Small and medium fabrication shops lose good welders to repetitive seams on brackets, frames and seats. They need a floor-mounted, six-axis arc welding robot arm that arrives with wire feeder and torch fitted and plugs into a separate control cabinet and welding supply. It works all day between clamps and fixtures, in spatter and grinding dust, so it must be slim toward the torch and reach corner joints from many sides. If control fails at full speed, the arm must come to rest at the end of its travel without cracking a main part. The maker expects to sell 1,500 a year.

| Target or limit | Value |
|---|---|
| Load on the tool flange, torch included | 6 kg, its centre up to 50 mm ahead of the flange and 50 mm off its axis |
| Reach, base turning axis to wrist bend axis | at least 1,300 mm |
| Turning range at the base | at least 300° |
| Torch twist from its middle position | at least 360° each way |
| Speed of base, shoulder and elbow | at least 200°/s |
| Speed of the three wrist axes | at least 380°/s |
| Repeatability | ±0.1 mm |
| Mass with feeder and torch | at most 200 kg |
| Width of forearm and wrist | at most 160 mm |
| Welding supply | 350 A at 35% duty, 1.2 mm wire |
| Shielding gas | argon, 0.2 bar at the wrist |
| Floor plate in the cell | four M16 anchors on a 300 mm square |
| Tool flange | ISO 9409-1-40-4-M6 |
| Works cost, with motors, feeder and torch | at most €12,000 |

The designer's answer:

**What the arm has to hold**

The worst static case is the arm stretched out level. I estimate the lower arm at 20 kg, the elbow with feeder at 19 kg, the forearm at 8 kg and the wrist with torch at 4 kg, plus the full 6 kg load. About the shoulder that is 9.81 × (20×0.28 + 19×0.60 + 8×0.95 + 4×1.33 + 6×1.47) = about 380 N m. About the elbow it is some 122 N m.

At the wrist, the load's centre can lie 184 mm from the bend axis, so 6 × 9.81 × 0.184 = 10.8 N m, plus about 1 N m for the wrist itself.

**Link lengths and where the mass goes**

The shoulder stands 150 mm out from the turning axis and 430 mm up. The lower arm is 560 mm long. The forearm runs 716 mm, with its roll axis 125 mm above the elbow. Reach is 150 + 560 + √(125² + 716²) = 1,437 mm.

Base and turret are cast iron, where weight costs little torque. The castings from the lower arm outward are A356 aluminium. In iron, an 11 kg lower arm casting would weigh about 30 kg; with elbow and forearm treated alike, the robot would pass 200 kg.

A forked shoulder with an outboard bearing would be stiffer, but needs a second column and line boring. I hang the arm on one side of the turret instead and let the reducer's own bearings take the tilting moment. That serves the cost aim.

**Getting the torch cable to a twisting torch**

The torch cable could run inside the forearm. But the roll drive's cable tube has a 19 mm bore and the torch cable needs an 18 mm guide, so nothing would remain for the wrist motors' leads. The cable therefore runs outside, held up by a spring steel rod, and enters the wrist from behind.

To let it run straight through, the twist axis lies 45 mm above the bend axis, clear of the shafts there. A fixed 18 mm guard tube carries the cable through the hollow J6 reducer. A rotary connector passes current, gas and wire to the turning torch, so ±400° of twist puts no twist in the cable.

**A wrist under 160 mm wide**

Motors at the elbow would need two concentric shafts through the roll reducer and along the whole forearm. I put them in the forearm. Side by side, two 38 mm motors take 76 mm, but the slim part of the tube is about 69 mm inside. They lie crosswise, one behind the other, 174 and 129 mm behind the bend axis, and drive by 3 mm pitch belts.

J5 uses a flat strain wave set only 14 mm long. J6 goes through two miter gear pairs and an idler shaft. Over both belt covers the width is 74.3 + 68.3 = 143 mm.

**Six drives**

±0.1 mm at 1.4 m rules out plain gear trains at the joints. The big axes get cycloidal reducers, the wrist axes strain wave ones. Both wrist motors are the same 100 W type; J6 needs less, but one part number at 3,000 a year is cheaper.

| Axis | Motor, total ratio | Static need | Rated / peak |
|---|---|---|---|
| J1 | 3.18 N m, 117.6 | none | 299 / 897 N m |
| J2 | 5.4 N m, 121 | 380 N m | 523 / 1,500 N m |
| J3 | 2.39 N m, 107.66 | 122 N m | 206 / 612 N m |
| J4 | 0.48 N m, 79.1 | 12 N m | 17 / 50 N m |
| J5 | 0.32 N m, 80 | 12 N m | 18 / 51 N m |
| J6 | 0.32 N m, 50 | 3 N m | 8 / 24 N m |

The J4 figure allows for seals that take about 0.6 of the 1.27 N m at the reducer's input. Every axis motor has a brake; at the shoulder it holds 14 × 121 = 1,690 N m.

**Stopping a runaway**

Stretched and loaded, the arm has an estimated 48 kg m² about J1. At 225°/s (3.93 rad/s) that is ½ × 48 × 3.93² = 370 J. A rigid stop would pass this on to the castings. A motor still pushing adds some 120 J, which makes 490 J. The J1 stop is a 26 mm pin of soft S355 steel under a urethane sleeve, loaded about 42 mm above its hole, where the turret's lug meets the sleeve. It bends at 26³/6 × 345 / 42 = 24 kN. Over 30° that moment absorbs about 530 J before hardening is counted; a 22 mm pin would absorb only 320 J. The pin is then replaced. It stands 50 mm deep in the base, as at 40 mm it would press about 40% harder on the rim of its hole. Hardened to S355's top strength, 630 MPa, it can reach 44 kN, for which base, lug, arm castings and reducer bearings must be checked before release.

J2's ½ × 36 × 3.93² = 278 J, stopped within its sleeve's 5 mm wall, puts over 50 kN on a 20 mm pin only 25 mm deep in the aluminium arm, which would yield at the rim. That pin needs a deeper seat and must bend sooner; J3's is still to be worked out.

**Castings and small pieces at 1,500 a year**

The links need closed, cored shapes with cable ways inside. Sand casting gives these with cheap patterns; die casting tools would be hard to pay back and could not form the lower arm's curved tunnel. Faces and bores are machined afterwards, and the two wrist bores in the fork are cut in one pass so that they line up.

Shafts and flanges are turned, spur gears hobbed and hardened, plates laser cut, gaskets die cut. Hard steel plates spread the J2 and J3 screw load over the aluminium. Motors, reducers, miter gears, feeder and shock sensor are bought.

**Cables and gas**

The main harness climbs through the middle of J1, crosses the shoulder in conduit and runs inside the lower arm. At J1, harness and welding cable each lie in a half loop on the base floor, with 930 and 1,000 mm free. The wrist leads twist along J4 over 472 mm.

The welding cable is 60 mm². 350 A at 35% heats like 350 × √0.35 = 207 A, or 3.5 A/mm². The torch cable has 3 × 16 mm², or 4.3 A/mm². The neck is insulated from its steel jacket, and the torch body is an insulator.

**Order of assembly and service**

The base goes on a turn-over stand. The turret with its J1 reducer follows, then shoulder drive, lower arm, elbow, forearm and wrist. The harness is drawn in while the column is open; the J1 motor and covers close it. Feeder and torch come last. Each belt, the plugs of the two forearm motors and the encoder battery lie under a cover of their own. The torch neck pulls out to the front.

**Check against the brief**

- Load: motor torque covers 6 kg at rest on every axis. The reducers' bearing loads and sizes are to be confirmed with their suppliers.
- Reach: met, 1,437 mm against 1,300.
- Base turning range: met, 340° against 300°.
- Torch twist: met, 400° against 360° each way.
- Speed: geared for 225°/s on the big axes and at least 425°/s on the wrist. J2 then turns at 4,540 of its 5,000 rpm. The other motors need up to 5,670 rpm, to be confirmed.
- Repeatability: to be tested.
- Mass: met by estimate, 178 kg against 200; to be weighed.
- Width: met, 143 mm against 160.
- Welding current: conductors sized as above, tip bored 1.3 mm for 1.2 mm wire; temperatures to be tested.
- Argon: flow at 0.2 bar to be tested.
- Dust and spatter: seals and gaskets are drawn, their tightness untested.
- All-day work: motor heat and reducer life to be worked out.
- Runaway stop: on J1 530 J against an estimated 490 J, the motor's rotor left out, is too close to count as met: the inertia must be worked out, and castings and reducer bearings checked for 44 kN; missed on J2 until its pin sits deeper and bends sooner; J3's pin is still to be worked out; all three to be tested; missed on J4 and J5, which rely on the control's limits. Before release J5 needs a fixed stop and J4, which turns past a full circle, a trailing one. Their places and the shock that the strain wave reducers bear have still to be worked out, and the model has neither stop. J6 needs none: its rotary connector lets it turn on without winding up a cable.
- Anchors: met, 18 mm holes on a 300 mm square.
- Tool flange: bolt circle, threads, rim and pin hole met; the centring recess has only 4.2 mm of free depth in front of the cable bush, to be checked against the standard.
- Cost: not costed; prices must be summed against €12,000. The one-sided shoulder, shared wrist motor, sand castings and catalogue drives serve it.

Some weak spots stay open. The J1 cable loops flex tightly, on an estimated 25 to 34 mm, under three times the welding cable's 12.5 mm where seven is usual, and need more room in the base. The J4 leads twist about 400° per metre and need a life test. All are service parts. With the wrist bent more than about 30° upward, the torch cable can tighten to an estimated 12 mm radius, which hinders the wire; so the control limits the upward bend to 30°, and programs should weld with the wrist bent down. This costs corner joints, which the buyer has yet to be asked about; a longer loop would find no room in front of the fork's root and may catch on fixtures. The J5 stop must sit just beyond this limit, as a runaway would pass it. The turret's heavy foot may hide shrinkage voids, so first castings are to be sectioned.

design.py (build123d, millimetres) builds the pieces and their assembly, and ends with product, the parts list, where each made piece names the folder of its shop programs. Its other words: bodies: what moves as one, the first standing still; joins: how the copies of a body hold; joints: a tree, each at 0 in the pose drawn; couples: gears, screws, belts and cables; cables: drawn only; order: each copy with the way it comes from, and how far; show: about six seconds of the product at work; stands: false if it is held, hung or bolted down; mounted: what a wall, door or bench holds; yearly: how many are made in a year; spec: the ratings, loads, sizes and flows of such a product; drives: what moves each axis; tools: tool points with their payload; harnesses: wires and cables with their ends, holds and runs, cut to length; tolerances: datums, sizes and fits that matter, by piece. Part 1 of 6:

FILE: design.py
"""Six-axis arc welding robot for 6 kg, with wire feeder, outside torch cable and torch."""
import math
from functools import cache
from typing import NamedTuple

from build123d import *
from build123d.topology import SkipClean


# ---------------------------------------------------------------- axes and pose
J2_OUT, J2_UP = 150, 430  # shoulder axis from the turret axis and from the floor
ARM = 560  # shoulder to elbow
J4_UP = 125  # roll axis above the elbow axis
FORE = 716  # elbow to bend axis, along the roll axis
J6_UP = 45  # twist axis above the bend axis
FLANGE_OUT = 108  # bend axis to the tool flange
SWING, LEAN, DIP, ROLL, BEND = 90, 11, 37, 7, 32
FEEDER_TILT, FEEDER_RISE = 20, 15  # the feeder points this far above the forearm; its frame lies this far above the elbow axis
J3_FOLD, J3_OVERRUN = 85, 0.15  # the elbow's limit, and how much further its stop lies
J5_UPWARD, J5_DOWNWARD = -110, 130  # the fork leaves room for this
J5_LIMIT = -30  # the control's upward limit, which spares the torch cable

SHOULDER = Pos(J2_OUT, 0, J2_UP)
LOWER_ARM = SHOULDER * Rot(0, LEAN, 0)
ELBOW = LOWER_ARM * Pos(0, 0, ARM) * Rot(0, DIP - LEAN, 0)
ON_SADDLE = Pos(0, 0, FEEDER_RISE) * Rot(0, -FEEDER_TILT, 0)
FEEDER = ELBOW * ON_SADDLE
FOREARM = ELBOW * Pos(0, 0, J4_UP) * Rot(ROLL, 0, 0)
FORK = FOREARM * Pos(FORE, 0, 0)
WRIST = FORK * Rot(0, BEND, 0)
TO_X, TO_LEFT, TO_RIGHT, OVER = Rot(0, 90, 0), Rot(-90, 0, 0), Rot(90, 0, 0), Rot(180, 0, 0)  # turn z to +x, +y, -y, -z
ROLL_AXIS = ELBOW * Pos(0, 0, J4_UP) * TO_X
TWIST_AXIS = WRIST * Pos(0, 0, J6_UP) * TO_X

# ---------------------------------------------------------------- shop sizes
DRAFT = 1.5
STOCK = 2.5  # on cast faces that are machined
GATED = 7  # likewise, with the stub of the gate
SLIP = 0.04  # play of a pilot, taken off the shaft
LEAD = 0.5  # lead-in chamfer
EDGE_BREAK = 0.4  # round the machined faces of the links; plates and brackets are tumbled
# A bearing is tight on the ring that turns against its load, and its other ring slides
RING_FIT, SEAT_FIT, RING_PLAY = 0.012, 0.006, 0.012  # interference of a tight outer and a tight inner ring; play of a sliding one
DOWEL_FIT, DOWEL_PLAY = 0.016, 0.03  # tight in the part that keeps it, loose in the part that is lifted off
GASKET, GASKET_GAP = 1, 0.8  # as cut and as squeezed
KEYWAY = {3: 1.4, 6: 2.8}  # depth in a hub for a parallel key, DIN 6885; servo motors and their pulleys have 3 mm keys on 8 mm shafts
CORD, CORD_GROOVE, CORD_DEPTH, CORD_RECESS = 2, 2.7, 1.6, 1.5  # O-rings: in a groove round a pilot, or in a recess in a face
FLAT_DEEP, FLAT_LONG = 0.5, 10  # of a flat under a set screw
SHIM = 0.5  # the middle one of a set that is chosen from at assembly
DRILL_POINT = 140
PITCH = {3: 0.5, 4: 0.7, 5: 0.8, 6: 1, 8: 1.25, 10: 1.5, 12: 1.5, 16: 1.5, 20: 1.5, 32: 1.5}
TAP_DRILL = {3: 2.5, 4: 3.3, 5: 4.2, 6: 5, 8: 6.8, 10: 8.5, 12: 10.5, 16: 14.5, 20: 18.5, 32: 30.5}
CLEAR = {3: 3.4, 4: 4.5, 5: 5.5, 6: 6.6, 8: 9, 10: 11}
CAP_HEAD = {3: (5.5, 2.5), 4: (7, 3), 5: (8.5, 4), 6: (10, 5), 8: (13, 6), 10: (16, 8)}  # ISO 4762: head, key
BUTTON_HEAD = {3: (5.7, 1.65, 2), 4: (7.6, 2.2, 2.5), 5: (9.5, 2.75, 3), 6: (10.5, 3.3, 4)}  # ISO 7380: head, height, key


# ---------------------------------------------------------------- planes, patterns and sketches
def level(z, way=1, x=0, y=0):
    """A plane that looks up (or down)."""
    return Plane((x, y, z), (1, 0, 0), (0, 0, way))


def flank(y, way, x=0, z=0):
    """A plane that looks along y; on it lie (x, z) if way is -1, and (x, -z) if it is 1."""
    return Plane((x, y, z), (1, 0, 0), (0, way, 0))


def front(x, way=1, y=0, z=0):
    """A plane that looks along x; on it lie (-z, y) if way is 1."""
    return Plane((x, y, z), (0, 0, -1), (way, 0, 0))


def polar(r, angle, about=(0, 0)):
    return about[0] + r * math.cos(math.radians(angle)), about[1] + r * math.sin(math.radians(angle))


def radial(r, z, angle=0):
    """A plane that looks outward from the z axis."""
    return Plane((*polar(r, angle), z), (0, 0, -1), (*polar(1, angle), 0))


def ring(d, count, start=0):
    return [polar(d / 2, start + 360 * k / count) for k in range(count)]


def grid(w, h):
    return [(-w / 2, -h / 2), (w / 2, -h / 2), (w / 2, h / 2), (-w / 2, h / 2)]


def flipped(points):
    """The same pattern as seen from the other side."""
    return [(u, -v, *rest) for u, v, *rest in reversed(points)]


def oblong(u0, u1, v0, v1, r):
    return [(u0, v0, r), (u1, v0, r), (u1, v1, r), (u0, v1, r)]


def outline(corners, grow=0.0):
    """A face from anticlockwise corners (u, v, radius), grown all round."""
    points, arcs = [Vector(u, v) for u, v, _ in corners], []
    for k, (p, (_, _, r)) in enumerate(zip(points, corners)):
        a, b = (p - points[k - 1]).normalized(), (points[(k + 1) % len(points)] - p).normalized()
        turn = math.atan2(a.cross(b).Z, a.dot(b))
        out = (Vector(a.Y, -a.X) + Vector(b.Y, -b.X)).normalized()
        p, r = p + out * (grow / math.cos(turn / 2)), r and max(r + math.copysign(1, turn) * grow, 1)
        run = r * abs(math.tan(turn / 2))
        arcs.append((p - a * run, p - out * math.copysign(r / math.cos(turn / 2) - r, turn), p + b * run))
    edges = []
    for (a, m, b), following in zip(arcs, arcs[1:] + arcs[:1]):
        if (a - b).length > 1e-6:
            edges.append(Edge.make_three_point_arc(a, m, b))
        if (following[0] - b).length > 1e-6:
            edges.append(Edge.make_line(b, following[0]))
    return Face(Wire(edges))


def wrap(circles, grow=0.0):
    """The face inside a band laid anticlockwise round circles (u, v, radius)."""
    circles = [(u, v, r + grow) for u, v, r in circles]
    if len(circles) == 1:
        return Face(Wire.make_circle(circles[0][2], level(0, 1, *circles[0][:2])))
    pairs = list(zip(circles, circles[1:] + circles[:1]))
    leave = [math.degrees(math.atan2(b[1] - a[1], b[0] - a[0]) - math.acos((a[2] - b[2]) / math.dist(a[:2], b[:2])))
             for a, b in pairs]
    edges = []
    for k, (a, b) in enumerate(pairs):
        sweep = (leave[k] - leave[k - 1]) % 360
        edges.append(Edge.make_three_point_arc(*(polar(a[2], leave[k - 1] + sweep * t, a) for t in (0, 0.5, 1))))
        edges.append(Edge.make_line(polar(a[2], leave[k], a), polar(b[2], leave[k], b)))
    return Face(Wire(edges))


def disc(d, u=0, v=0):
    return wrap([(u, v, d / 2)])


def regular(across_flats, sides):
    return outline([(*p, 0) for p in ring(across_flats / math.cos(math.pi / sides), sides, 180 / sides)])


def half_section(points):
    """The face that a revolve about z turns, from points (diameter, z)."""
    return Face(Wire.make_polygon([(d / 2, 0, z) for d, z in points]))


def steps(z, *lands):
    """Points (diameter, z) of a stepped round from z on; each land is (diameter, z where it ends)."""
    points = []
    for d, end in lands:
        points += [(d, z), (d, end)]
        z = end
    return points


def spun(points, at=Plane.XY):
    """A solid round the normal of a plane, through points (diameter, height)."""
    ends = [[(0, p[1])] if p[0] else [] for p in (points[0], points[-1])]
    return Solid.revolve(half_section(ends[0] + list(points) + ends[1]), 360, Axis.Z).moved(at.location)


def prism(face, at, high):
    return Solid.extrude(face, (0, 0, high)).moved(at.location)


def drafted(face, at, high, edge=0, draft=DRAFT):
    """A pad that rises from a plane with draft, its top edge rounded."""
    pad = Solid.extrude_taper(face, (0, 0, high), draft)
    if edge:
        pad = pad.fillet(edge, pad.edges().group_by(Axis.Z)[-1])
    return pad.moved(at.location)


def parted(face, near, far, edge=0, draft=DRAFT):
    """A side view (x, z) drawn out to both sides of the parting plane y = 0."""
    return drafted(face, Plane.XZ, near, edge, draft).fuse(drafted(face, Plane.XZ, far, edge, draft).mirror(Plane.XZ))


# ---------------------------------------------------------------- machined features; each plane looks out of the metal
class Seat(NamedTuple):
    """A round face or bore whose floor lies on the plane; fit: it locates something; lead: height of a chamfered mouth."""
    name: str
    at: Plane
    d: float
    high: float
    fit: bool = False
    lead: float = 0

    def face(self):
        return disc(self.d)

    def solids(self):
        if not self.lead:
            return [spun(steps(0, (self.d, self.high)), self.at)]
        return [spun([(self.d, 0), (self.d, self.lead - LEAD), (self.d + 4 * LEAD, self.lead + LEAD)], self.at)]


class LineBore(Seat):
    """One pass of the boring head through bores that must run in line."""


class Pocket(NamedTuple):
    """A milled face or pocket inside a band round circles, its floor on the plane."""
    name: str
    at: Plane
    circles: list
    high: float

    def face(self):
        return wrap(self.circles)

    def solids(self):
        return [prism(self.face(), self.at, self.high)]


class Holes(NamedTuple):
    """Holes from the plane down: drilled, reamed or tapped; spot: (diameter, height) of a counterbore above the plane."""
    name: str
    at: Plane
    points: list
    d: float
    depth: float
    kind: str = "drill"
    spot: tuple = ()
    point: float = DRILL_POINT

    @property
    def drill(self):
        """Diameter and full depth of the drilled hole."""
        if self.kind == "tap":
            return TAP_DRILL[self.d], self.depth + 2.5 * PITCH[self.d]
        return (round(self.d) - (0.2 if self.d < 13 else 0.5), self.depth + 1) if self.kind == "ream" else (self.d, self.depth)

    def places(self, lift=0):
        return [self.at.location * Pos(u, v, lift) for u, v in self.points]

    def solids(self):
        d, depth = self.drill
        point = d / 2 / math.tan(math.radians(self.point / 2)) if d <= 25 else 0
        lands = [(d, -self.depth)] * (self.kind != "drill") + ([(self.d, 0), self.spot] if self.spot else [(self.d, 0.5)])
        hole = spun([(0, -depth - point)] + steps(-depth, *lands))
        return [hole.moved(place) for place in self.places()]


class BackFaces(NamedTuple):
    """Screw seats behind a flange, scalloped from the side by a disc cutter; the plane looks at the spindle."""
    name: str
    at: Plane
    points: list
    d: float
    width: float

    def solids(self):
        return [prism(disc(self.d, u, v), self.at, -self.width) for u, v in self.points]


def mating(dowel, at, points, depth):
    """The hole that slips over a dowel."""
    return Holes(dowel.name, at, points, dowel.d + DOWEL_PLAY, depth, "ream")


def machine(builder, features):
    """Takes the features, one by one, off the part that is being built."""
    part = builder.part
    with SkipClean():
        for feature in features:
            part = part.cut(*feature.solids())
    add(part, mode=Mode.REPLACE)


def casting(skin, rooms, features):
    """The outer shape, less what the cores leave free, less what is machined."""
    with BuildPart() as piece:
        add(skin)
        for room in rooms:
            add(room, mode=Mode.SUBTRACT)
        machine(piece, features)
    return piece.part


def tie_bridge(x, z, angle=0):
    """A cast bridge for a cable tie, in the parting plane; the harness lies on its back at (x, z)."""
    side = outline(oblong(-12, 12, -24, 0, 4)) - outline(oblong(-6, 6, -10.5, -4.5, 2.9))
    return prism(Pos(x, z) * Rot(0, 0, angle) * side, flank(3, -1), 6)


def rounded(u0, u1, v0, v1, r):
    """The corner circles of a rectangle."""
    return oblong(u0 + r, u1 - r, v0 + r, v1 - r, r)


# ---------------------------------------------------------------- sizes of the drives
# The reducers' envelopes and screw circles are near their catalogue types and are to be confirmed with the supplier
class Servo(NamedTuple):
    frame: float
    corners: float  # diameter over the flange's corners
    pilot: float
    circle: float
    screw: int
    flange: float
    stator: float  # lengths from the flange face back
    brake: float
    encoder: float
    shaft: float
    reach: float  # flange face to the shaft's end
    key: float
    plug: tuple = ()  # width, height and depth of its power socket; a small motor has leads

    @property
    def bolts(self):
        return ring(self.circle, 4, 45)

    @property
    def length(self):
        return self.stator + self.brake + self.encoder


class Cycloidal(NamedTuple):
    carrier: float
    body: float
    flange: float
    body_from: float  # heights above the carrier's face
    flange_from: float
    flange_to: float
    length: float
    case_bolts: list
    case_screw: int
    carrier_bolts: list
    carrier_screw: int  # and the size of its dowel
    dowel: list


def groups(angles, *bolts):
    """The groups of screws (radius, angle in the group) on a cycloidal reducer's carrier."""
    return [polar(r, angle + by) for angle in angles for r, by in bolts]


MEGA_FIT = (19, 13.6, 11.5)
J1_SERVO = Servo(100, 132, 95, 115, 8, 10, 78, 32, 25, 19, 55, 6, MEGA_FIT)
J2_SERVO = Servo(130, 165, 110, 145, 8, 12, 70, 30, 22, 22, 45, 6, MEGA_FIT)
J3_SERVO = Servo(80, 104, 70, 90, 5, 8, 68, 28, 22, 19, 35, 6, MEGA_FIT)
J4_SERVO = Servo(38, 52, 30, 46, 3, 5, 64, 25, 18, 8, 20, 3)
WRIST_SERVO = Servo(38, 52, 30, 46, 3, 5, 52, 25, 18, 8, 14, 3)
MOTOR_PILOT = 2.5
J2_GROUPS, J2_GROUP = (35, 155, 275), ((51, -21), (51, 0), (51, 21), (31, 0))
J3_GROUPS, J3_GROUP = (90, 210, 330), ((36, -15), (36, 15), (21, 0))
J1_REDUCER = Cycloidal(160, 182, 222, 8, 31, 55, 65, ring(204, 8, 22.5), 10, groups((30, 150, 270), (66, -22), (66, 0), (66, 22)),
                       10, [polar(66, 90)])
J2_REDUCER = Cycloidal(128, 150, 183, 10, 36, 52, 70, ring(168, 16, 11.25), 8, flipped(groups(J2_GROUPS, *J2_GROUP)), 10,
                       [polar(51, -95)])
J3_REDUCER = Cycloidal(94, 113, 133, 8, 31, 44, 62, ring(123, 16, 11.25), 5, flipped(groups(J3_GROUPS, *J3_GROUP)), 8,
                       [polar(36, -150)])
FACE_RINGS = {"J1": 70, "J2": 30, "J3": 22}  # bores; each lies between the carrier's opening and its screws
J1_MOTOR_RING = J1_SERVO.pilot - 2 * CORD
J1_MODULE, J1_PINION_TEETH, J1_GEAR_TEETH = 1.5, 26, 94
J4_MODULE, J4_PINION_TEETH, J4_GEAR_TEETH = 0.8, 22, 58
J1_CENTRES = J1_MODULE * (J1_PINION_TEETH + J1_GEAR_TEETH) / 2
J4_CENTRES = J4_MODULE * (J4_PINION_TEETH + J4_GEAR_TEETH) / 2

# Faces along each axis
J1_FACE, DECK = 125, 262  # z of the carrier's face and of the motor's
J1_CASE = J1_FACE + J1_REDUCER.flange_to
J2_FACE, J2_MOTOR = -114, -22  # y, likewise
J2_CASE = J2_FACE + J2_REDUCER.flange_to
J3_FACE, J3_MOTOR = -132, -42
J3_CASE = J3_FACE + J3_REDUCER.flange_to
# x of the reducer's seat and output, the elbow's nose, the forearm's collar
J4_CASE, J4_FACE, NOSE, COLLAR, NECK = 146, 186, 168, 179, 193
J4_D, J4_OUTPUT_D, J4_PILOT, COLLAR_D = 110, 85, 96, 130
J4_CASE_BOLTS = ring(102, 12, 15)[1:-1]  # the motor passes where two are left out
J4_OUTPUT_BOLTS, COLLAR_BOLTS = ring(70, 8), ring(119, 8, 22.5)
J5_FACE, J5_CUP, J5_CASE = 22.5, 35, 40.5  # y of the wrist's seat, of the flexspline's boss and of the fork's seat
# CSD-20-2A component set: circular spline and its width, flexspline, length of the set, bore of flexspline and wave generator
J5_D, J5_WIDE, J5_CUP_D, J5_LONG, J5_BORE = 70, 6, 50.8, 14, 20
J5_END = J5_CUP + J5_LONG
J5_SPLINE = J5_END - J5_WIDE
J5_BODY, J5_RIM, J5_OUTPUT_D = 56, 74, 43  # pilot and rim of its housing, pilot of its hub
J5_CASE_BOLTS, J5_OUTPUT_BOLTS = ring(62, 12, 15), ring(26, 12, 15)
TRUNNION_SEAT, TRUNNION_D, TRUNNION_BOLTS = 42, 70, ring(64, 8, 22.5)
J6_CASE, J6_FACE = 74, 92  # along the twist axis
J6_D, J6_PILOT, J6_OUTPUT_D, J6_SHAFT, J6_HOLLOW = 80, 56, 54, 25, 19
J6_CASE_BOLTS, J6_OUTPUT_BOLTS = ring(70, 8, 22.5), [polar(20, a) for a in (73, 107, 163, 197, 253, 287)]
TORCH_CABLE_D, GUARD_D, GUARD_BORE, GUARD_SEAT = 14, 18, 16, 17.5  # the torch cable runs through the twist axis in a guard tube

# Each axis is zeroed by a gauge pin through two reamed holes, J6 by a blade in two notches
J1_ZERO, J2_ZERO = (129.5, 45), (140, 157)  # radius, and angle on the turret and on the lower arm
J2_ZERO_LEAN = -30  # the other axes' holes line up at 0
J3_ZERO, J4_ZERO, J5_ZERO = [(-78, 18)], [polar(60.5, 135)], [(-17, 36)]
NOTCH = 3

# ---------------------------------------------------------------- base
FOOT, FOOT_HIGH, ANCHORS = 344, 20, 300  # four 18 mm holes for M16 anchors
BASE_D, BASE_HIGH, BASE_DECK = 270, 196, 105
HATCH, HATCH_Y, BACK = 164, 201, 333  # the connector box: its top, the middle of its hatch, its end
BOX_FLOOR, J1_STOP_R, J1_STOP_Z = 18, 153, HATCH + 1
STOP_PIN, STOP_DEEP, BUFFER_D, BUFFER_HIGH = 20, 25, 30, 20  # a stop is a steel pin in a urethane sleeve
J1_PIN_D, J1_PIN_DEEP, J1_PIN_FREE = 26, 50, 28
FLOOR_D, FLOOR_TOP = 284, 5  # the plate in the sole on which the cable loops of J1 lie
J1_INLET_ANGLE, J1_INLET_R = 190, 30.5  # the grease enters under the reducer
TUBE_D, TUBE_SEAT = 50, 51

ANCHOR_HOLES = Holes("anchor holes", level(0, -1), grid(ANCHORS, ANCHORS), 18, FOOT_HIGH + 1)
BASE_TOOLING = Holes("tooling and drain holes", level(J1_FACE + 5), ring(216, 4, 25), 8.5, 29)
J1_CARRIER_HOLES = Holes("carrier screws", level(BASE_DECK, -1), flipped(J1_REDUCER.carrier_bolts), CLEAR[10], 21, spot=(18, 4))
FOOT_PINS = Holes("locating holes", level(0, -1), [(-ANCHORS / 2, 100), (ANCHORS / 2, 100)], 12, FOOT_HIGH + 1, "ream")
BASE_CLIP_HOLES = Holes("clip screws", level(BOX_FLOOR), [(36, 180), (-22, 200)], 5, 10, "tap")  # under the hatch
BASE_EARTH_HOLE = Holes("earth screw", flank(BACK - 38, 1, 57, 30), [(0, 0)], 5, 10, "tap")
J1_STOP_HOLE = Holes("stop pin", level(J1_STOP_Z), [(0, J1_STOP_R)], J1_PIN_D, J1_PIN_DEEP, "ream", (30, 4))
FLOOR_HOLES = Holes("floor screws", level(FLOOR_TOP, -1), ring(FLOOR_D - 14, 6), 4, 8, "tap")
J1_DOWEL = Holes("carrier dowel", level(J1_FACE), J1_REDUCER.dowel, J1_REDUCER.carrier_screw, 12, "ream")
J1_GREASE_INLET = Holes("J1 grease inlet", radial(136.5, 114, J1_INLET_ANGLE), [(0, 0)], 12, 13, "tap")
J1_GREASE_WAY = Holes("grease way", J1_GREASE_INLET.at, [(0, 0)], TAP_DRILL[12], 106, point=118)
HATCH_HOLES = Holes("hatch screws", level(HATCH, 1, 0, HATCH_Y), grid(140, 44), 4, 8, "tap")
BACK_HOLES = Holes("plate screws", flank(BACK, 1, 0, 57), grid(152, 72), 5, 10, "tap")
BASE_CUTS = [
    Seat("carrier seat", level(J1_FACE), J1_REDUCER.carrier, 5, True, 4),
    Seat("O-ring recess", level(J1_FACE - CORD_RECESS), FACE_RINGS["J1"] + 2 * CORD, 2),
    Seat("tube bore", level(BASE_DECK - 4), TUBE_SEAT, 25, True),
    Pocket("hatch face", HATCH_HOLES.at, rounded(-94, 94, -31, 48, 11), 4),
    *[Seat("washer seat", level(FOOT_HIGH - 2, 1, *point), 32, 3) for point in ANCHOR_HOLES.points], J1_STOP_HOLE, HATCH_HOLES,
    J1_DOWEL, Holes("grease riser", level(J1_FACE), [polar(J1_INLET_R, J1_INLET_ANGLE)], 6, 12),
    Holes("J1 zero hole", level(BASE_HIGH), [polar(J1_ZERO[0], J1_ZERO[1] - SWING)], 4, 8, "ream"),
    Pocket("sole", level(0, -1), rounded(-182, 182, -348, 182, 26), GATED),
    Seat("floor recess", FLOOR_HOLES.at, FLOOR_D + 2, FLOOR_TOP + 1), FLOOR_HOLES,
    Seat("tube seat", level(BASE_DECK, -1), 60, 4),
    J1_CARRIER_HOLES, ANCHOR_HOLES, FOOT_PINS,
    Pocket("plate face", level(117, -1), rounded(-108, 108, -BACK - 21, -BACK, 10.4), 118)]
BASE_JIG_HOLES = [BACK_HOLES, BASE_EARTH_HOLE, BASE_CLIP_HOLES, J1_GREASE_WAY, J1_GREASE_INLET]


def base_skin():
    sole = level(-STOCK)
    with BuildPart() as skin:
        add(drafted(outline(oblong(-FOOT / 2, FOOT / 2, -FOOT / 2, FOOT / 2, 26)), sole, FOOT_HIGH + STOCK, 4))
        add(drafted(outline(oblong(-94, 94, 40, 244, 12)), sole, HATCH + 2 * STOCK, 8))
        fillet(skin.edges(Select.NEW), 3)
        add(drafted(outline(oblong(-90, 90, 200, BACK + 6, 8)), sole, 118, 5))
        add(spun([(BASE_D + 26, FOOT_HIGH - 2), (BASE_D + 12, FOOT_HIGH + 3), (BASE_D + 6, FOOT_HIGH + 12),
                  (BASE_D, BASE_HIGH - 3), (BASE_D - 6, BASE_HIGH)]))
        add(spun([(234, J1_FACE + 4), (244, J1_FACE + 9), (249, BASE_HIGH + 1)]), mode=Mode.SUBTRACT)  # room for the reducer
    return skin.part


def base_room():
    """Under the deck and through the connector box"""
    with BuildPart() as room:
        add(spun([(254, -30), (248, BASE_DECK - 10), (234, BASE_DECK - STOCK), (44, BASE_DECK - STOCK), (42, J1_FACE + 20)]))
        extrude(flank(60, 1) * outline(oblong(-68, 68, -96, -BOX_FLOOR, 12)), BACK - 20)
        add(drafted(outline(oblong(-62, 62, HATCH_Y - 29, HATCH_Y + 29, 6)), level(80), HATCH - 60, draft=1))
        extrude(BASE_EARTH_HOLE.at * wrap([(0, 0, 8), (14, 14, 14)]), -20, mode=Mode.SUBTRACT)
    return room.part


def make_base():
    return casting(base_skin(), [base_room()], [BASE_TOOLING, *BASE_CUTS, *BASE_JIG_HOLES])


# ---------------------------------------------------------------- turret, rear box and drum
TURRET_FROM, TURRET_TOP = BASE_HIGH + 3, 434
TURRET_NEAR, TURRET_FAR, TURRET_BACK = 78, 74, -36
HUB_D = 190
BOX_BACK, BOX_NEAR, BOX_FAR, BOX_TOP, COVER_WALL = -184, -62, 92, 430, 4
BOX_FRONT = TURRET_BACK - 5  # a sponge strip fills the gap
DUCT_Y, DUCT_BACK, DUCT_FROM = -38, -227, 345  # the spout that turns the harness down behind the box
DRUM_END, DRUM_POST = 107, 120
J1_BEARING, J1_BEARING_Z = (95, 120, 13), 214  # 6819, over the centre gear


def on_shoulder(y, way):
    return flank(y, way, J2_OUT, J2_UP)


J1_CASE_HOLES = Holes("J1 case screws", level(J1_CASE, -1), J1_REDUCER.case_bolts, 10, 19, "tap")
J1_MOTOR_HOLES = Holes("J1 motor screws", level(DECK, 1, -J1_CENTRES), J1_SERVO.bolts, 8, 18, "tap")
J1_GREASE_OUTLET = Holes("J1 grease outlet", flank(99, 1, 10, 233), [(0, 0)], 8, 12, "tap", (14, 22))
J2_GREASE_OUTLET = Holes("J2 grease outlet", level(J2_UP + HUB_D / 2 - 2, 1, J2_OUT, J2_CASE + 20), [(0, 0)], 8, 19, "tap",
                         (14, 3))
DECK_CLIP_HOLE = Holes("deck clip screw", level(DECK), [(-160, 40)], 5, 10, "tap")
BOX_HOLES = Holes("box spacers", level(DECK), [(-168, 2), (-56, 78)], 5, 10, "tap")
J2_CASE_HOLES = Holes("J2 case screws", on_shoulder(J2_CASE, -1), J2_REDUCER.case_bolts, 8, 17, "tap")
J2_MOTOR_HOLES = Holes("J2 motor screws", on_shoulder(J2_MOTOR, 1), J2_SERVO.bolts, 8, 15, "tap")
DRUM_HOLES = Holes("drum spacers", on_shoulder(J2_MOTOR, 1), ring(154, 2, 90), 5, 10, "tap")
EYE_HOLES = Holes("eye bolts", level(TURRET_TOP - 2), [(-14, -60), (-14, 56)], 10, 20, "tap", (26, 4))
TURRET_CLIP_HOLES = Holes("clip screws", flank(-118, -1), [(-62, 240), (-35, 245)], 5, 10, "tap")
TURRET_INNER_HOLES = Holes("inner clip screws", front(14, -1), [(-352, 26)], 5, 10, "tap")
TURRET_TOOLING = Holes("tooling holes", level(222), [polar(128, a) for a in (68, 112, 292)], 5.5, 25)
TURRET_CUTS = [
    Seat("J1 case face", level(J1_CASE, -1), 244, GATED),
    Seat("J1 case bore", level(J1_CASE + 12, -1), J1_REDUCER.body, 13, True, 12),
    Seat("gear bearing seat", level(J1_BEARING_Z + 13.5, -1), J1_BEARING[1] + RING_PLAY, 15, True, 13.5),
    Seat("tube seal seat", level(240, -1), 65, 12, True),
    Seat("tube way", level(DECK + 8, -1), TUBE_D + 4, 31),
    J1_CASE_HOLES, Holes("J1 zero hole", level(TURRET_FROM, -1), flipped([polar(*J1_ZERO)]), 4, 19, "ream"),
    Pocket("deck", level(DECK), rounded(-205, -81, BOX_NEAR - 2, BOX_FAR + 14, 11), 5),
    *[Seat("deck by the wall", level(DECK, 1, x, y), 50, 5)
      for x, y in ((-84, -39), *[(TURRET_BACK - 26, y) for y in range(-39, 90, 25)])],
    Seat("deck in the corner", level(DECK, 1, TURRET_BACK - 11, BOX_NEAR + 8), 20, 5),
    Seat("J1 motor pilot", level(DECK - 4, 1, -J1_CENTRES), J1_SERVO.pilot, 5, True),
    Seat("pinion well", level(194, 1, -J1_CENTRES), 48, 65),
    J1_MOTOR_HOLES, BOX_HOLES, DECK_CLIP_HOLE, EYE_HOLES, J2_GREASE_OUTLET,
    Seat("J2 case face", on_shoulder(J2_CASE, -1), HUB_D + 4, 18),
    Seat("J2 case bore", on_shoulder(J2_CASE + 19, -1), J2_REDUCER.body, 20, True, 19),
    Pocket("clip face", TURRET_CLIP_HOLES.at, [(-62, 245, 24), (-35, 245, 24)], 5),
    J2_CASE_HOLES, TURRET_CLIP_HOLES,
    Holes("J2 zero hole", on_shoulder(-TURRET_NEAR, -1), [polar(J2_ZERO[0], J2_ZERO[1] - J2_ZERO_LEAN)], 6, 10, "ream"),
    J1_GREASE_OUTLET, Holes("grease way", J1_GREASE_OUTLET.at, [(0, 0)], TAP_DRILL[8], 56),
    Seat("J2 motor face", on_shoulder(J2_MOTOR, 1), HUB_D + 2, 4),
    Seat("J2 motor pilot", on_shoulder(J2_MOTOR - 4, 1), J2_SERVO.pilot, 5, True, 4),
    Seat("J2 seal seat", on_shoulder(J2_MOTOR - 14, 1), 50, 11, True, 10),
    Seat("input gear way", on_shoulder(J2_MOTOR - 22, 1), 40, 9),
    J2_MOTOR_HOLES, DRUM_HOLES]
# z, middle, half length, half width
COLUMN = [(214, 0, 131, 131), (226, 4, 122, 116), (250, 20, 104, 86), (280, 44, 82, 70), (312, 56, 74, 64), (350, 74, 74, 60)]
UPRIGHT = [(-104, 228, 14), (62, 228, 14), (100, 330, 60), (140, 426, 14), (40, TURRET_TOP + 2, 40), (-42, TURRET_TOP, 14),
           (-84, 330, 220)]
FLUTES = [(56, -82), (100, -47)]  # x, and y of the floor, in the column's foot
SHELF = [(BOX_BACK - 2, 248, 4), (-110, 233, 20), (-38, 233, 8), (-38, DECK + 3, 4), (BOX_BACK - 2, DECK + 3, 4)]


def stop_lug():
    """The tooth that meets the J1 pin hangs from a broad shelf, which passes over the pin"""
    with BuildPart() as lug:
        add(parted(outline(oblong(110, 166, TURRET_FROM + 2, 222, 3)), 9, 9))
        add(parted(outline([(104, 217, 3), (172, 217, 3), (172, 227, 4), (104, 254, 3)]), 25, 25, 2))
        fillet(lug.edges(Select.NEW), 2.5)
    return lug.part


def turret_skin():
    with BuildPart() as skin:
        add(spun([(172, J1_CASE - 6), (232, J1_CASE - 2), (236, TURRET_FROM - 2), (BASE_D, TURRET_FROM + 2), (BASE_D, 212),
                  (BASE_D - 6, 216), (0, 222)]))
        loft([level(z, 1, x) * Face(Wire.make_ellipse(a, b)) for z, x, a, b in COLUMN])
        add(parted(outline(UPRIGHT), TURRET_NEAR, TURRET_FAR, 8, 1))
        fillet(skin.edges(Select.NEW), 6)
        add(parted(outline(SHELF), 6 - BOX_NEAR, BOX_FAR + 1, 1.5, 1))
        add(spun([(HUB_D - 3, J2_CASE - STOCK), (HUB_D, 0), (HUB_D - 1, 20)], on_shoulder(0, 1)))
        fillet(skin.edges(Select.NEW), 4)
        add(stop_lug())
        for lug in (oblong(70, 157, 297, 322, 5), oblong(12, 50, 420, 445, 5)):  # J2 forward and back stops
            add(drafted(outline(lug), flank(0, -1), TURRET_NEAR + 7, 2, 1))
        add(spun([(68, 214), (62, 240)], level(0, 1, -J1_CENTRES)))  # wall of the pinion's well
        add(drafted(wrap([(-62, 243, 19), (-35, 243, 16)]), flank(-60, -1), 58 + STOCK, 2))  # boss for the cable clips
        for x, y in FLUTES:
            add(drafted(wrap(flipped([(x, 236, 11), (x, 272, 11)])), flank(y - 40, 1), 40, 6, 3), mode=Mode.SUBTRACT)
    return skin.part


def turret_rooms():
    """The gear room; the cable room with the bed of the box and the cradle of the drum; the J2 bore"""
    with BuildPart() as gears:
        add(spun([(177, 150), (176, J1_CASE + 9), (158, J1_CASE + 9), (155, J1_BEARING_Z), (115, J1_BEARING_Z), (113, 231),
                  (46, 231), (45, DECK + 6)]))
    with BuildPart() as cables:
        extrude(level(DECK - 1.5) * outline(oblong(-215, TURRET_BACK, BOX_NEAR - 3, BOX_FAR + 25, 4)), 195)
        # the deck stands clear of the walls
        extrude(level(DECK - 2) * outline(oblong(-240, BOX_FRONT, BOX_NEAR + 1, BOX_FAR + 50, 5)), 5.5, mode=Mode.SUBTRACT)
        add(parted(outline([(-60, DECK + 5, 2), (78, DECK + 5, 14), (88, 325, 14), (52, 372, 60), (40, TURRET_TOP - 10, 10),
                            (-60, TURRET_TOP - 10, 2)]), 48, TURRET_FAR - 10, 0, 1))
        # the far front corner follows the column's round
        extrude(level(DECK) * outline([(94, 30, 0), (94, 70, 0), (50, 70, 0)]), 120, mode=Mode.SUBTRACT)
        add(spun([(34, J2_MOTOR - 24), (35, J2_MOTOR + STOCK), (HUB_D + 3, J2_MOTOR + STOCK), (HUB_D + 6, TURRET_FAR + 30)],
                 on_shoulder(0, 1)))
        extrude(front(20, 1, 12, 406) * outline(oblong(-14, 14, -22, 22, 8)), 50)  # window for the J2 leads
        for u, v in TURRET_INNER_HOLES.points:
            extrude(front(14, 1, -v, -u) * wrap([(0, 0, 7), (0, -math.copysign(45, v), 12)]), 18, mode=Mode.SUBTRACT)
        x, y = EYE_HOLES.points[1]
        extrude(level(TURRET_TOP - 31) * wrap([(x, y, 11), (x, y + 14, 13)]), 25, mode=Mode.SUBTRACT)  # boss of the far eye bolt
    with BuildPart() as bore:
        add(spun([(146, J2_CASE - 45), (144, J2_MOTOR - 24)], on_shoulder(0, 1)))
    return gears.part, cables.part, bore.part


def make_turret():
    return casting(turret_skin(), turret_rooms(), [TURRET_TOOLING, TURRET_INNER_HOLES, *TURRET_CUTS])


BOX_HIGH = BOX_TOP - DECK
BOX_POST = 160
BOX_SCREWS = Holes("screw holes", level(BOX_HIGH - 3), BOX_HOLES.points, CLEAR[5], 9, spot=(11, 4))
BOX_GLAND_HOLE = Holes("gland thread", level(DUCT_FROM - DECK - 1, -1, DUCT_BACK + 22, DUCT_Y), [(0, 0)], 32, 14, "tap", (41, 3))
# The welding cable leaves through a slit grommet in the rim
GROMMET_X, GROMMET_Y, GROMMET_WIDE, GROMMET_HIGH = BOX_BACK + 2, 55.5, 22, 20
BOX_CUTS = [Pocket("rim", level(0, -1), rounded(BOX_BACK - 14, TURRET_BACK + 14, -BOX_FAR - 14, 14 - BOX_NEAR, 26), GATED),
            *[Seat("spacer seat", level(BOX_POST, -1, *point), 14, 4) for point in BOX_HOLES.points], BOX_GLAND_HOLE,
            Pocket("grommet notch", level(GROMMET_HIGH, -1, GROMMET_X, GROMMET_Y), [(u, 0, GROMMET_WIDE / 2) for u in (-4, 4)],
                   GROMMET_HIGH + 1),
            Pocket("seal face", front(BOX_FRONT), rounded(-BOX_HIGH - 14, 14, BOX_NEAR - 14, BOX_FAR + 14, 26), GATED), BOX_SCREWS]
BOX_PLAN = oblong(BOX_BACK, BOX_FRONT - 0.5, BOX_NEAR, BOX_FAR, 14)
BOX_FLANGE = oblong(BOX_FRONT - 18, BOX_FRONT + 5, BOX_NEAR, TURRET_FAR + 6, 5)
BOX_FLANGE_FOOT, BOX_FLANGE_HEAD = 7.5, 6.5  # the flange thickens toward the rim, from where the casting is fed
DUCT_PLAN, DUCT_HIGH, DUCT_FLOOR = oblong(DUCT_BACK, BOX_BACK + 30, DUCT_Y - 21, DUCT_Y + 21, 14), 70, 9


def box_skin():
    with BuildPart() as skin:
        add(drafted(outline(BOX_PLAN), level(-STOCK), BOX_HIGH + STOCK, 6, 1))
        add(drafted(outline(BOX_FLANGE), level(-STOCK), BOX_HIGH + STOCK, 1.5, 1))
        add(drafted(outline(DUCT_PLAN), level(DUCT_FROM - DECK), DUCT_HIGH, 8, 1))
        add(spun([(39, -2), (38, STOCK)], BOX_GLAND_HOLE.at))
    return skin.part


def box_room():
    """For the J1 motor; open below and toward the turret"""
    with BuildPart() as room:
        add(drafted(outline(BOX_PLAN, -COVER_WALL), level(-STOCK), BOX_HIGH + STOCK - COVER_WALL, 3, 1))
        flange = outline([(BOX_FRONT - BOX_FLANGE_FOOT, -STOCK, 0), (BOX_FRONT, -STOCK, 0), (BOX_FRONT, BOX_HIGH, 0),
                          (BOX_FRONT - BOX_FLANGE_HEAD, BOX_HIGH, 0)])
        extrude(Plane.XZ * flange, BOX_FAR, both=True, mode=Mode.SUBTRACT)
        add(drafted(outline(DUCT_PLAN, -COVER_WALL), level(DUCT_FROM - DECK + DUCT_FLOOR), DUCT_HIGH - DUCT_FLOOR - COVER_WALL, 5, 1))
        add(drafted(outline(oblong(TURRET_BACK - 24, TURRET_BACK + 20, -51, 65, 8)), level(-STOCK), BOX_HIGH - 6, 3, 1))
        for u, v in BOX_HOLES.points:
            add(spun([(17, BOX_POST - 2), (19, BOX_HIGH - 3)], level(0, 1, u, v)), mode=Mode.SUBTRACT)
    return room.part


def make_rear_box():
    return casting(box_skin(), [box_room()], BOX_CUTS)


DRUM_HIGH = DRUM_END - J2_MOTOR
DRUM_SCREWS = Holes("screw holes", level(DRUM_HIGH), DRUM_HOLES.points, CLEAR[5], DRUM_HIGH - DRUM_POST + 1)
DRUM_CUTS = [Seat("rim", level(0, -1), HUB_D + 14, GATED),
             *[Seat("spacer seat", level(DRUM_POST, -1, *point), 14, 4) for point in DRUM_HOLES.points], DRUM_SCREWS]


def drum_skin():
    return drafted(disc(HUB_D - 2), level(-STOCK), DRUM_HIGH + STOCK, 8, 1)


def drum_room():
    """For the J2 motor; a notch in the rim passes its leads"""
    with BuildPart() as room:
        add(drafted(disc(HUB_D - 2 - 2 * COVER_WALL), level(-STOCK), DRUM_HIGH - COVER_WALL + STOCK, 4, 1))
        add(drafted(outline(oblong(-110, -70, 9, 39, 8)), level(-STOCK), 58, 5))
        for u, v in DRUM_HOLES.points:
            add(spun([(12, DRUM_POST - 2), (13, DRUM_HIGH)], level(0, 1, u, v)), mode=Mode.SUBTRACT)
    return room.part


def make_shoulder_drum():
    return casting(drum_skin(), [drum_room()], DRUM_CUTS)


# ---------------------------------------------------------------- lower arm
ARM_INNER, ARM_UPPER_INNER, ARM_PARTING, ARM_RIDGE, ARM_CAP = -88, -108, -112, -172, -180
RECESS, SCOOP = -138, -157  # floors of the teardrop at the shoulder and of the scoop under the elbow
ARM_GLAND = (-61, 440)
J3_STOP = (90, 205)  # radius and angle of the elbow's stop pin
# Round the arm from under the shoulder, up the front and down the back: (x, z) on the widest line and on the outer ridge.
ARM_EDGE = [((0, -91), (0, -72)), ((64, -64), (51, -51)), ((92, 0), (74, 0)), ((79, 58), (62, 50)), ((50, 100), (26, 90)),
            ((28, 138), (-18, 130)),
            ((11, 186), (-50, 176)), ((-2, 260), (-62, 245)), ((-8, 335), (-66, 320)), ((-5, 395), (-61, 392)),
            ((5, 450), (-32, 448)), ((35, 500), (14, 500)),
            ((59, 560), (38, 560)), ((42, 602), (27, 589)), ((-6, 621), (-6, 602)), ((-68, 604), (-48, 586)),
            ((-102, 558), (-72, 546)), ((-126, 490), (-85, 484)),
            ((-143, 404), (-95, 400)), ((-152, 335), (-103, 330)), ((-155, 267), (-106, 262)), ((-153, 190), (-103, 188)),
            ((-143, 115), (-99, 114)),
            ((-122, 42), (-92, 44)), ((-96, -20), (-76, -14)), ((-62, -68), (-49, -54))]
ARM_TUNNEL = [(118, -126, 18, -86, -30), (190, -138, -6, -96, -58), (265, -142, -16, -99, -68), (335, -139, -21, -97, -72),
              (400, -130, -19, -90, -62), (470, -116, -8, -86, -36)]  # z; x at its floor; x under the ridge
TUNNEL_MOUTH = [(-46, 112, 10), (-53, 130, 6), (-71, 127, 6), (-64, 110, 10)]
TEARDROP = [(0, 0, 67), (-52, 132, 9), (-72, 129, 9)]

J2_CARRIER_HOLES = Holes("J2 carrier screws", flank(J2_FACE - 15, -1), flipped(J2_REDUCER.carrier_bolts), CLEAR[10], 19)
J3_CARRIER_HOLES = Holes("J3 carrier screws", flank(J3_FACE - 33, -1, 0, ARM), flipped(J3_REDUCER.carrier_bolts), CLEAR[8], 37)
J2_DOWEL = Holes("J2 dowel", flank(J2_FACE, 1), J2_REDUCER.dowel, J2_REDUCER.carrier_screw, 12, "ream")
J3_DOWEL = Holes("J3 dowel", flank(J3_FACE, 1, 0, ARM), J3_REDUCER.dowel, J3_REDUCER.carrier_screw, 10, "ream")
J2_STOP_HOLE = Holes("J2 stop pin", flank(ARM_INNER - 1, 1), flipped([polar(122, 76)]), STOP_PIN, STOP_DEEP, "ream", (40, 4))
J3_STOP_HOLE = Holes("J3 stop pin", flank(ARM_INNER - 1, 1, 0, ARM), flipped([polar(*J3_STOP)]), STOP_PIN, STOP_DEEP, "ream", (40, 4))
ARM_ZERO_HOLE = Holes("J2 zero hole", flank(ARM_INNER - 6, 1), flipped([polar(*J2_ZERO)]), 6, 26, "ream")
ARM_EARTH_HOLE = Holes("earth screw", flank(RECESS + 2, -1), [(-61, 60)], 5, 10, "tap", (16, 4))
J2_GREASE_HOLE = Holes("J2 grease port", flank(RECESS + 1, -1), [(0, 0)], 8, 27, "tap", (16, 3))
J3_GREASE_HOLE = Holes("J3 grease port", flank(ARM_CAP + 10, -1, 0, ARM), [(0, 0)], 8, 12, "tap", (16, 11))
ARM_CLIP_HOLE = Holes("conduit clip screw", flank(RECESS - 1, -1), [(-22, 92)], 5, 10, "tap", (20, 4))
RIDGE_CLIP_HOLES = Holes("cable clip screws", flank(ARM_RIDGE - 3, -1), [(-74, 165), (-74, 376)], 5, 9.5, "tap", (20, 4))
ARM_GLAND_HOLE = Holes("gland thread", flank(SCOOP + 1, -1), [ARM_GLAND], 32, 16, "tap", (42, 3))
ARM_TOOLING = Holes("tooling holes", flank(SCOOP - 3, -1), [(-70, 90), (-27, 110), (-70, 498)], 6.6, 72)
ARM_CUTS = [
    Seat("J2 hub face", flank(ARM_INNER, 1), 200, GATED),
    Seat("J2 carrier seat", flank(J2_FACE, 1), J2_REDUCER.carrier, ARM_INNER - J2_FACE + GATED, True, 7),
    Seat("J2 O-ring recess", flank(J2_FACE - CORD_RECESS, 1), FACE_RINGS["J2"] + 2 * CORD, 2),
    Seat("J3 hub face", flank(ARM_UPPER_INNER, 1, 0, ARM), 140, 7),
    Seat("J3 carrier seat", flank(J3_FACE, 1, 0, ARM), J3_REDUCER.carrier, 6, True, 5),
    Seat("J3 O-ring recess", flank(J3_FACE - CORD_RECESS, 1, 0, ARM), FACE_RINGS["J3"] + 2 * CORD, 2),
    J2_DOWEL, J3_DOWEL, J2_STOP_HOLE, J3_STOP_HOLE, ARM_ZERO_HOLE,
    Holes("J3 zero hole", flank(ARM_UPPER_INNER + 1, 1, 0, ARM), flipped(J3_ZERO), 6, 44, "ream"),
    *[Pocket("J2 screw pocket", J2_CARRIER_HOLES.at, [(*p, 10) for p in groups([a], *J2_GROUP)], 11) for a in J2_GROUPS],
    *[Pocket("J3 screw pocket", J3_CARRIER_HOLES.at, [(*p, 8.5) for p in groups([a], *J3_GROUP)], 16) for a in J3_GROUPS],
    J2_CARRIER_HOLES, J3_CARRIER_HOLES, J2_GREASE_HOLE,
    Holes("J3 grease way", flank(ARM_CAP, -1, 0, ARM), [(0, 0)], TAP_DRILL[8], 52), J3_GREASE_HOLE,
    ARM_CLIP_HOLE, ARM_EARTH_HOLE, RIDGE_CLIP_HOLES, ARM_GLAND_HOLE]


def arm_line(share, y):
    """The arm's outline, a share of the way from the widest line to the ridge; y gives the depth from z."""
    points = [(a[0] + share * (b[0] - a[0]), a[1] + share * (b[1] - a[1])) for a, b in ARM_EDGE]
    points = [Vector(x, y(z), z) for x, z in points]
    ways = [((p - points[k - 1]).normalized() + (points[(k + 1) % len(points)] - p).normalized()).normalized()
            for k, p in enumerate(points)]
    spans = [(points[k - 1], ways[k - 1], points[k], ways[k], (points[k] - points[k - 1]).length * 0.345)
             for k in range(len(points))]
    return Wire([Edge.make_bezier(a, a + u * reach, b - v * reach, b) for a, u, b, v, reach in spans])


def arm_skin():
    def inner(z):
        return ARM_INNER - 1 + (ARM_UPPER_INNER - ARM_INNER + 2) * z / ARM

    with BuildPart() as skin:
        add(Solid.make_loft([arm_line(0.07, inner), arm_line(0, lambda z: ARM_PARTING), arm_line(0.92, lambda z: ARM_RIDGE + 2),
                             arm_line(1.02, lambda z: ARM_RIDGE)], True))
        extrude(Plane.YZ * outline([(-200, -110, 0), (-141, -110, 0), (-173, 140, 0), (-200, 140, 0)]), 200, both=True,
                mode=Mode.SUBTRACT)  # the ridge falls toward the hub's foot
        add(spun([(186, ARM_INNER + STOCK), (188, ARM_PARTING), (170, ARM_PARTING - 6)], flank(0, 1)))
        add(spun([(133, ARM_UPPER_INNER + STOCK), (134, ARM_PARTING), (132, -130), (124, -134), (119, -156), (108, -174),
                  (98, ARM_CAP)], flank(0, 1, 0, ARM)))
        for hole in (J2_STOP_HOLE, J3_STOP_HOLE):
            rise = hole.at.origin.Y - ARM_PARTING
            add(spun([(10, -rise - 16), (28, -rise - 10), (38, -rise), (36, STOCK)], Plane(hole.places()[0])))
        rise = ARM_ZERO_HOLE.at.origin.Y - ARM_PARTING
        add(spun([(13, -rise - 6), (16, -rise), (15, 0)], Plane(ARM_ZERO_HOLE.places()[0])))
        add(drafted(wrap(TEARDROP, 2), flank(RECESS - 40, -1), 40, 3, 3).mirror(flank(RECESS - 40, -1)), mode=Mode.SUBTRACT)
        add(drafted(wrap([(*ARM_GLAND, 29), (-66, 506, 16)]), flank(SCOOP - 24, -1), 24, 2, 12).mirror(flank(SCOOP - 24, -1)),
            mode=Mode.SUBTRACT)
        add(spun([(154, J2_FACE + 7), (156, ARM_INNER + 6)], flank(0, 1)), mode=Mode.SUBTRACT)
        add(spun([(116, J3_FACE + 5), (118, ARM_UPPER_INNER + 8)], flank(0, 1, 0, ARM)), mode=Mode.SUBTRACT)
        add([spun([(19, -4), (15, STOCK)], Plane(place)) for place in ARM_CLIP_HOLE.places() + RIDGE_CLIP_HOLES.places()])
    return skin.part


def arm_room():
    """The harness's way from the teardrop to the gland"""
    with BuildPart() as room:
        sections = []
        for z, back, fore, ridge_back, ridge_fore in ARM_TUNNEL:
            floor, roof = ARM_INNER - 9 - z / 31, ARM_RIDGE + (11 if z < 380 else 29)
            sections.append(level(z) * outline([(ridge_back, roof, 6), (ridge_fore, roof, 6), (fore, floor - 10, 4),
                                                (fore, floor, 4), (back, floor, 4), (back, floor - 10, 4)]))
        loft(sections, ruled=True)
        extrude(flank(-130, -1) * wrap(TUNNEL_MOUTH), 65)
        add(spun([(27, -135), (25, -195)], flank(0, 1, *ARM_GLAND)))
    return room.part


def make_lower_arm():
    return casting(arm_skin(), [arm_room()], [ARM_TOOLING, *ARM_CUTS])


# ---------------------------------------------------------------- elbow housing and its cover
ELBOW_NEAR, ELBOW_FAR, ELBOW_BACK, BARREL_D = 60, 56, -104, 134
SADDLE, SADDLE_HALF = 138, 68  # the sloping top under the feeder, in the feeder's frame
ELBOW_GLAND, ELBOW_COVER_HIGH = (130, 14), 28
ELBOW_SIDE = [(-62, -73, 62), (84, -73, 30), (162, -18, 22), (162, J4_UP + 20, 20), (10, J4_UP + 20, 20),
              (ELBOW_BACK, J4_UP - 18, 18), (ELBOW_BACK, -8, 40)]
ELBOW_WINDOW = [(0, 0, 56), (70, -34, 20), (128, 6, 16), (128, 40, 16), (-62, 34, 22)]
ROD_X, ROD_PAD = 136, J4_UP + 66

ELBOW_BRIDGE = (-28, J4_UP + 2)  # the wrist's harness is tied to it
# the stops: distance, angle, radius
J3_LUGS = [((58, -55, 11.3), (87, -56, 10.3), (58, -35, 11.3)), ((58, -9, 11.3), (86, 9, 8.3), (58, 9, 11.3))]


def on_feeder(points):
    """Points (x, z) of the feeder's frame in the elbow's."""
    return [(*polar(math.hypot(x, z), math.degrees(math.atan2(z, x)) + FEEDER_TILT, (0, FEEDER_RISE)), *rest)
            for x, z, *rest in points]


BRACKET_SCREWS, BRACKET_CLIP = [(-46, 124), (-6, 124), (92, 124)], (36, 124)
J3_CASE_HOLES = Holes("J3 case screws", flank(J3_CASE, -1), J3_REDUCER.case_bolts, 5, 14, "tap")
J3_MOTOR_HOLES = Holes("J3 motor screws", flank(J3_MOTOR, 1), J3_SERVO.bolts, 5, 14, "tap")
J4_CASE_HOLES = Holes("J4 case screws", front(J4_CASE, 1, 0, J4_UP), J4_CASE_BOLTS, 4, 11, "tap")
ELBOW_COVER_HOLES = Holes("cover screws", flank(ELBOW_FAR, 1),
                          flipped([(-45, -44), (76, -60), (150, 24), (96, 63), (-10, 63), (-90, 34)]), 4, 9, "tap")
NEAR_BRACKET_HOLES = Holes("bracket screws", flank(-SADDLE_HALF, -1), on_feeder(BRACKET_SCREWS), 6, 15, "tap")
FAR_BRACKET_HOLES = Holes("bracket screws", flank(SADDLE_HALF, 1), flipped(on_feeder(BRACKET_SCREWS)), 6, 15, "tap")
ELBOW_CLIP_HOLE = Holes("cable clip screw", flank(-SADDLE_HALF, -1), on_feeder([BRACKET_CLIP]), 5, 13, "tap")
ELBOW_GLAND_HOLE = Holes("gland thread", flank(1 - ELBOW_NEAR, -1), [ELBOW_GLAND], 32, 12, "tap", (42, 3))
ELBOW_TOOLING = Holes("tooling holes", flank(-ELBOW_NEAR, -1), [(100, -6), (-76, 34)], 8, 11, "tap")
J3_GREASE_OUTLET = Holes("J3 grease outlet", front(-67, -1, J3_CASE + 19.5), [(0, 0)], 8, 11, "tap", (14, 3))
ROD_HOLES = Holes("rod holder screws", level(ROD_PAD, 1, ROD_X), [(0, -11), (0, 11)], 5, 10, "tap")
FEEDER_SOCKET_HOLES = Holes("socket holes", front(ELBOW_BACK + 2, -1), [(-26, 18), (-50, -14)], 16, 9, "tap", (24, 4))
GAS_UNION_HOLE = Holes("gas union", FEEDER_SOCKET_HOLES.at, [(-54, 22)], 12, 9, "tap", (20, 4))
SADDLE_FACE = on_feeder(rounded(-80, 130, 106, 150, 11))
ELBOW_CUTS = [
    Pocket("cover face", ELBOW_COVER_HOLES.at, flipped(rounded(-122, 174, -84, 72, 12)), 4),
    Pocket("far saddle face", FAR_BRACKET_HOLES.at, flipped(SADDLE_FACE), GATED),
    Seat("J3 motor face", flank(J3_MOTOR, 1), 108, 4),
    Seat("J3 motor pilot", flank(J3_MOTOR - 4, 1), J3_SERVO.pilot, 5, True, 4),
    Seat("J3 seal seat", flank(J3_MOTOR - 14, 1), 45, 11, True, 10),
    J3_MOTOR_HOLES, ELBOW_COVER_HOLES, FAR_BRACKET_HOLES,
    Seat("J3 case face", flank(J3_CASE, -1), 142, 4),
    Seat("J3 case bore", flank(J3_CASE + 19, -1), J3_REDUCER.body, 20, True, 19),
    Seat("input gear way", flank(J3_MOTOR - 13, -1), 36, 15),
    Pocket("near saddle face", NEAR_BRACKET_HOLES.at, SADDLE_FACE, 4),
    J3_CASE_HOLES, NEAR_BRACKET_HOLES, ELBOW_CLIP_HOLE, ELBOW_GLAND_HOLE,
    Pocket("stop face", flank(-66, -1), [(*polar(J3_STOP[0], J3_STOP[1] + J3_FOLD + J3_OVERRUN), BUFFER_D / 2)], 20),
    Holes("J3 zero hole", flank(-ELBOW_NEAR - 5, -1), J3_ZERO, 6, 8, "ream"),
    Seat("nose face", front(NOSE, 1, 0, J4_UP), 142, 7),
    Seat("J4 case seat", front(J4_CASE, 1, 0, J4_UP), J4_D, 23, True, NOSE - J4_CASE),
    J4_CASE_HOLES, Holes("J4 zero hole", front(NOSE, 1, 0, J4_UP), J4_ZERO, 4, 6, "ream"),
    Pocket("rod holder face", ROD_HOLES.at, rounded(-14, 44, -22, 22, 8), 6), ROD_HOLES,
    FEEDER_SOCKET_HOLES, GAS_UNION_HOLE, J3_GREASE_OUTLET]


def elbow_skin():
    with BuildPart() as skin:
        add(spun([(0, ELBOW_BACK + 1), (BARREL_D - 20, ELBOW_BACK + 4), (BARREL_D - 4, ELBOW_BACK + 14), (BARREL_D - 4, 60),
                  (BARREL_D + 1, 68),
                  (BARREL_D - 3, NOSE + STOCK), (0, NOSE + 2 * STOCK)], front(0, 1, 0, J4_UP)))
        slope = outline([(-90, SADDLE - 2, 0), (0, SADDLE, 0), (90, SADDLE - 2, 0), (90, 260, 0), (-90, 260, 0)])
        extrude(ON_SADDLE * (Plane.YZ * slope), 200, both=True, mode=Mode.SUBTRACT)
        add(parted(outline(ELBOW_SIDE), ELBOW_NEAR, ELBOW_FAR + STOCK, 7))
        add(parted(outline(on_feeder(oblong(-58, 108, 109, SADDLE + 2, 8))), SADDLE_HALF + STOCK, SADDLE_HALF + STOCK))
        add(parted(outline(oblong(126, 164, J4_UP + 40, ROD_PAD + STOCK, 4)), 18, 18))
        add(spun([(136, J3_CASE - STOCK), (138, -ELBOW_NEAR - 4), (143, -ELBOW_NEAR + 8)], flank(0, 1)))
        for lug in J3_LUGS:
            add(drafted(wrap([(*polar(out, angle), r) for out, angle, r in lug]), flank(0, -1), 85, 3))
        add(spun([(17, 2 - ELBOW_NEAR), (14, -ELBOW_NEAR - 5)], flank(0, 1, *J3_ZERO[0])))
        add(spun([(22, -58), (17, -70)], flank(0, 1, 93, J4_UP - 4)))  # blind boss
        fillet(skin.edges(Select.NEW), 2)
        add(drafted(wrap([(2, 80, 6), (38, 94, 9)]), flank(0, -1), ELBOW_NEAR + 6, 3))  # rib from the hub to the barrel
    return skin.part
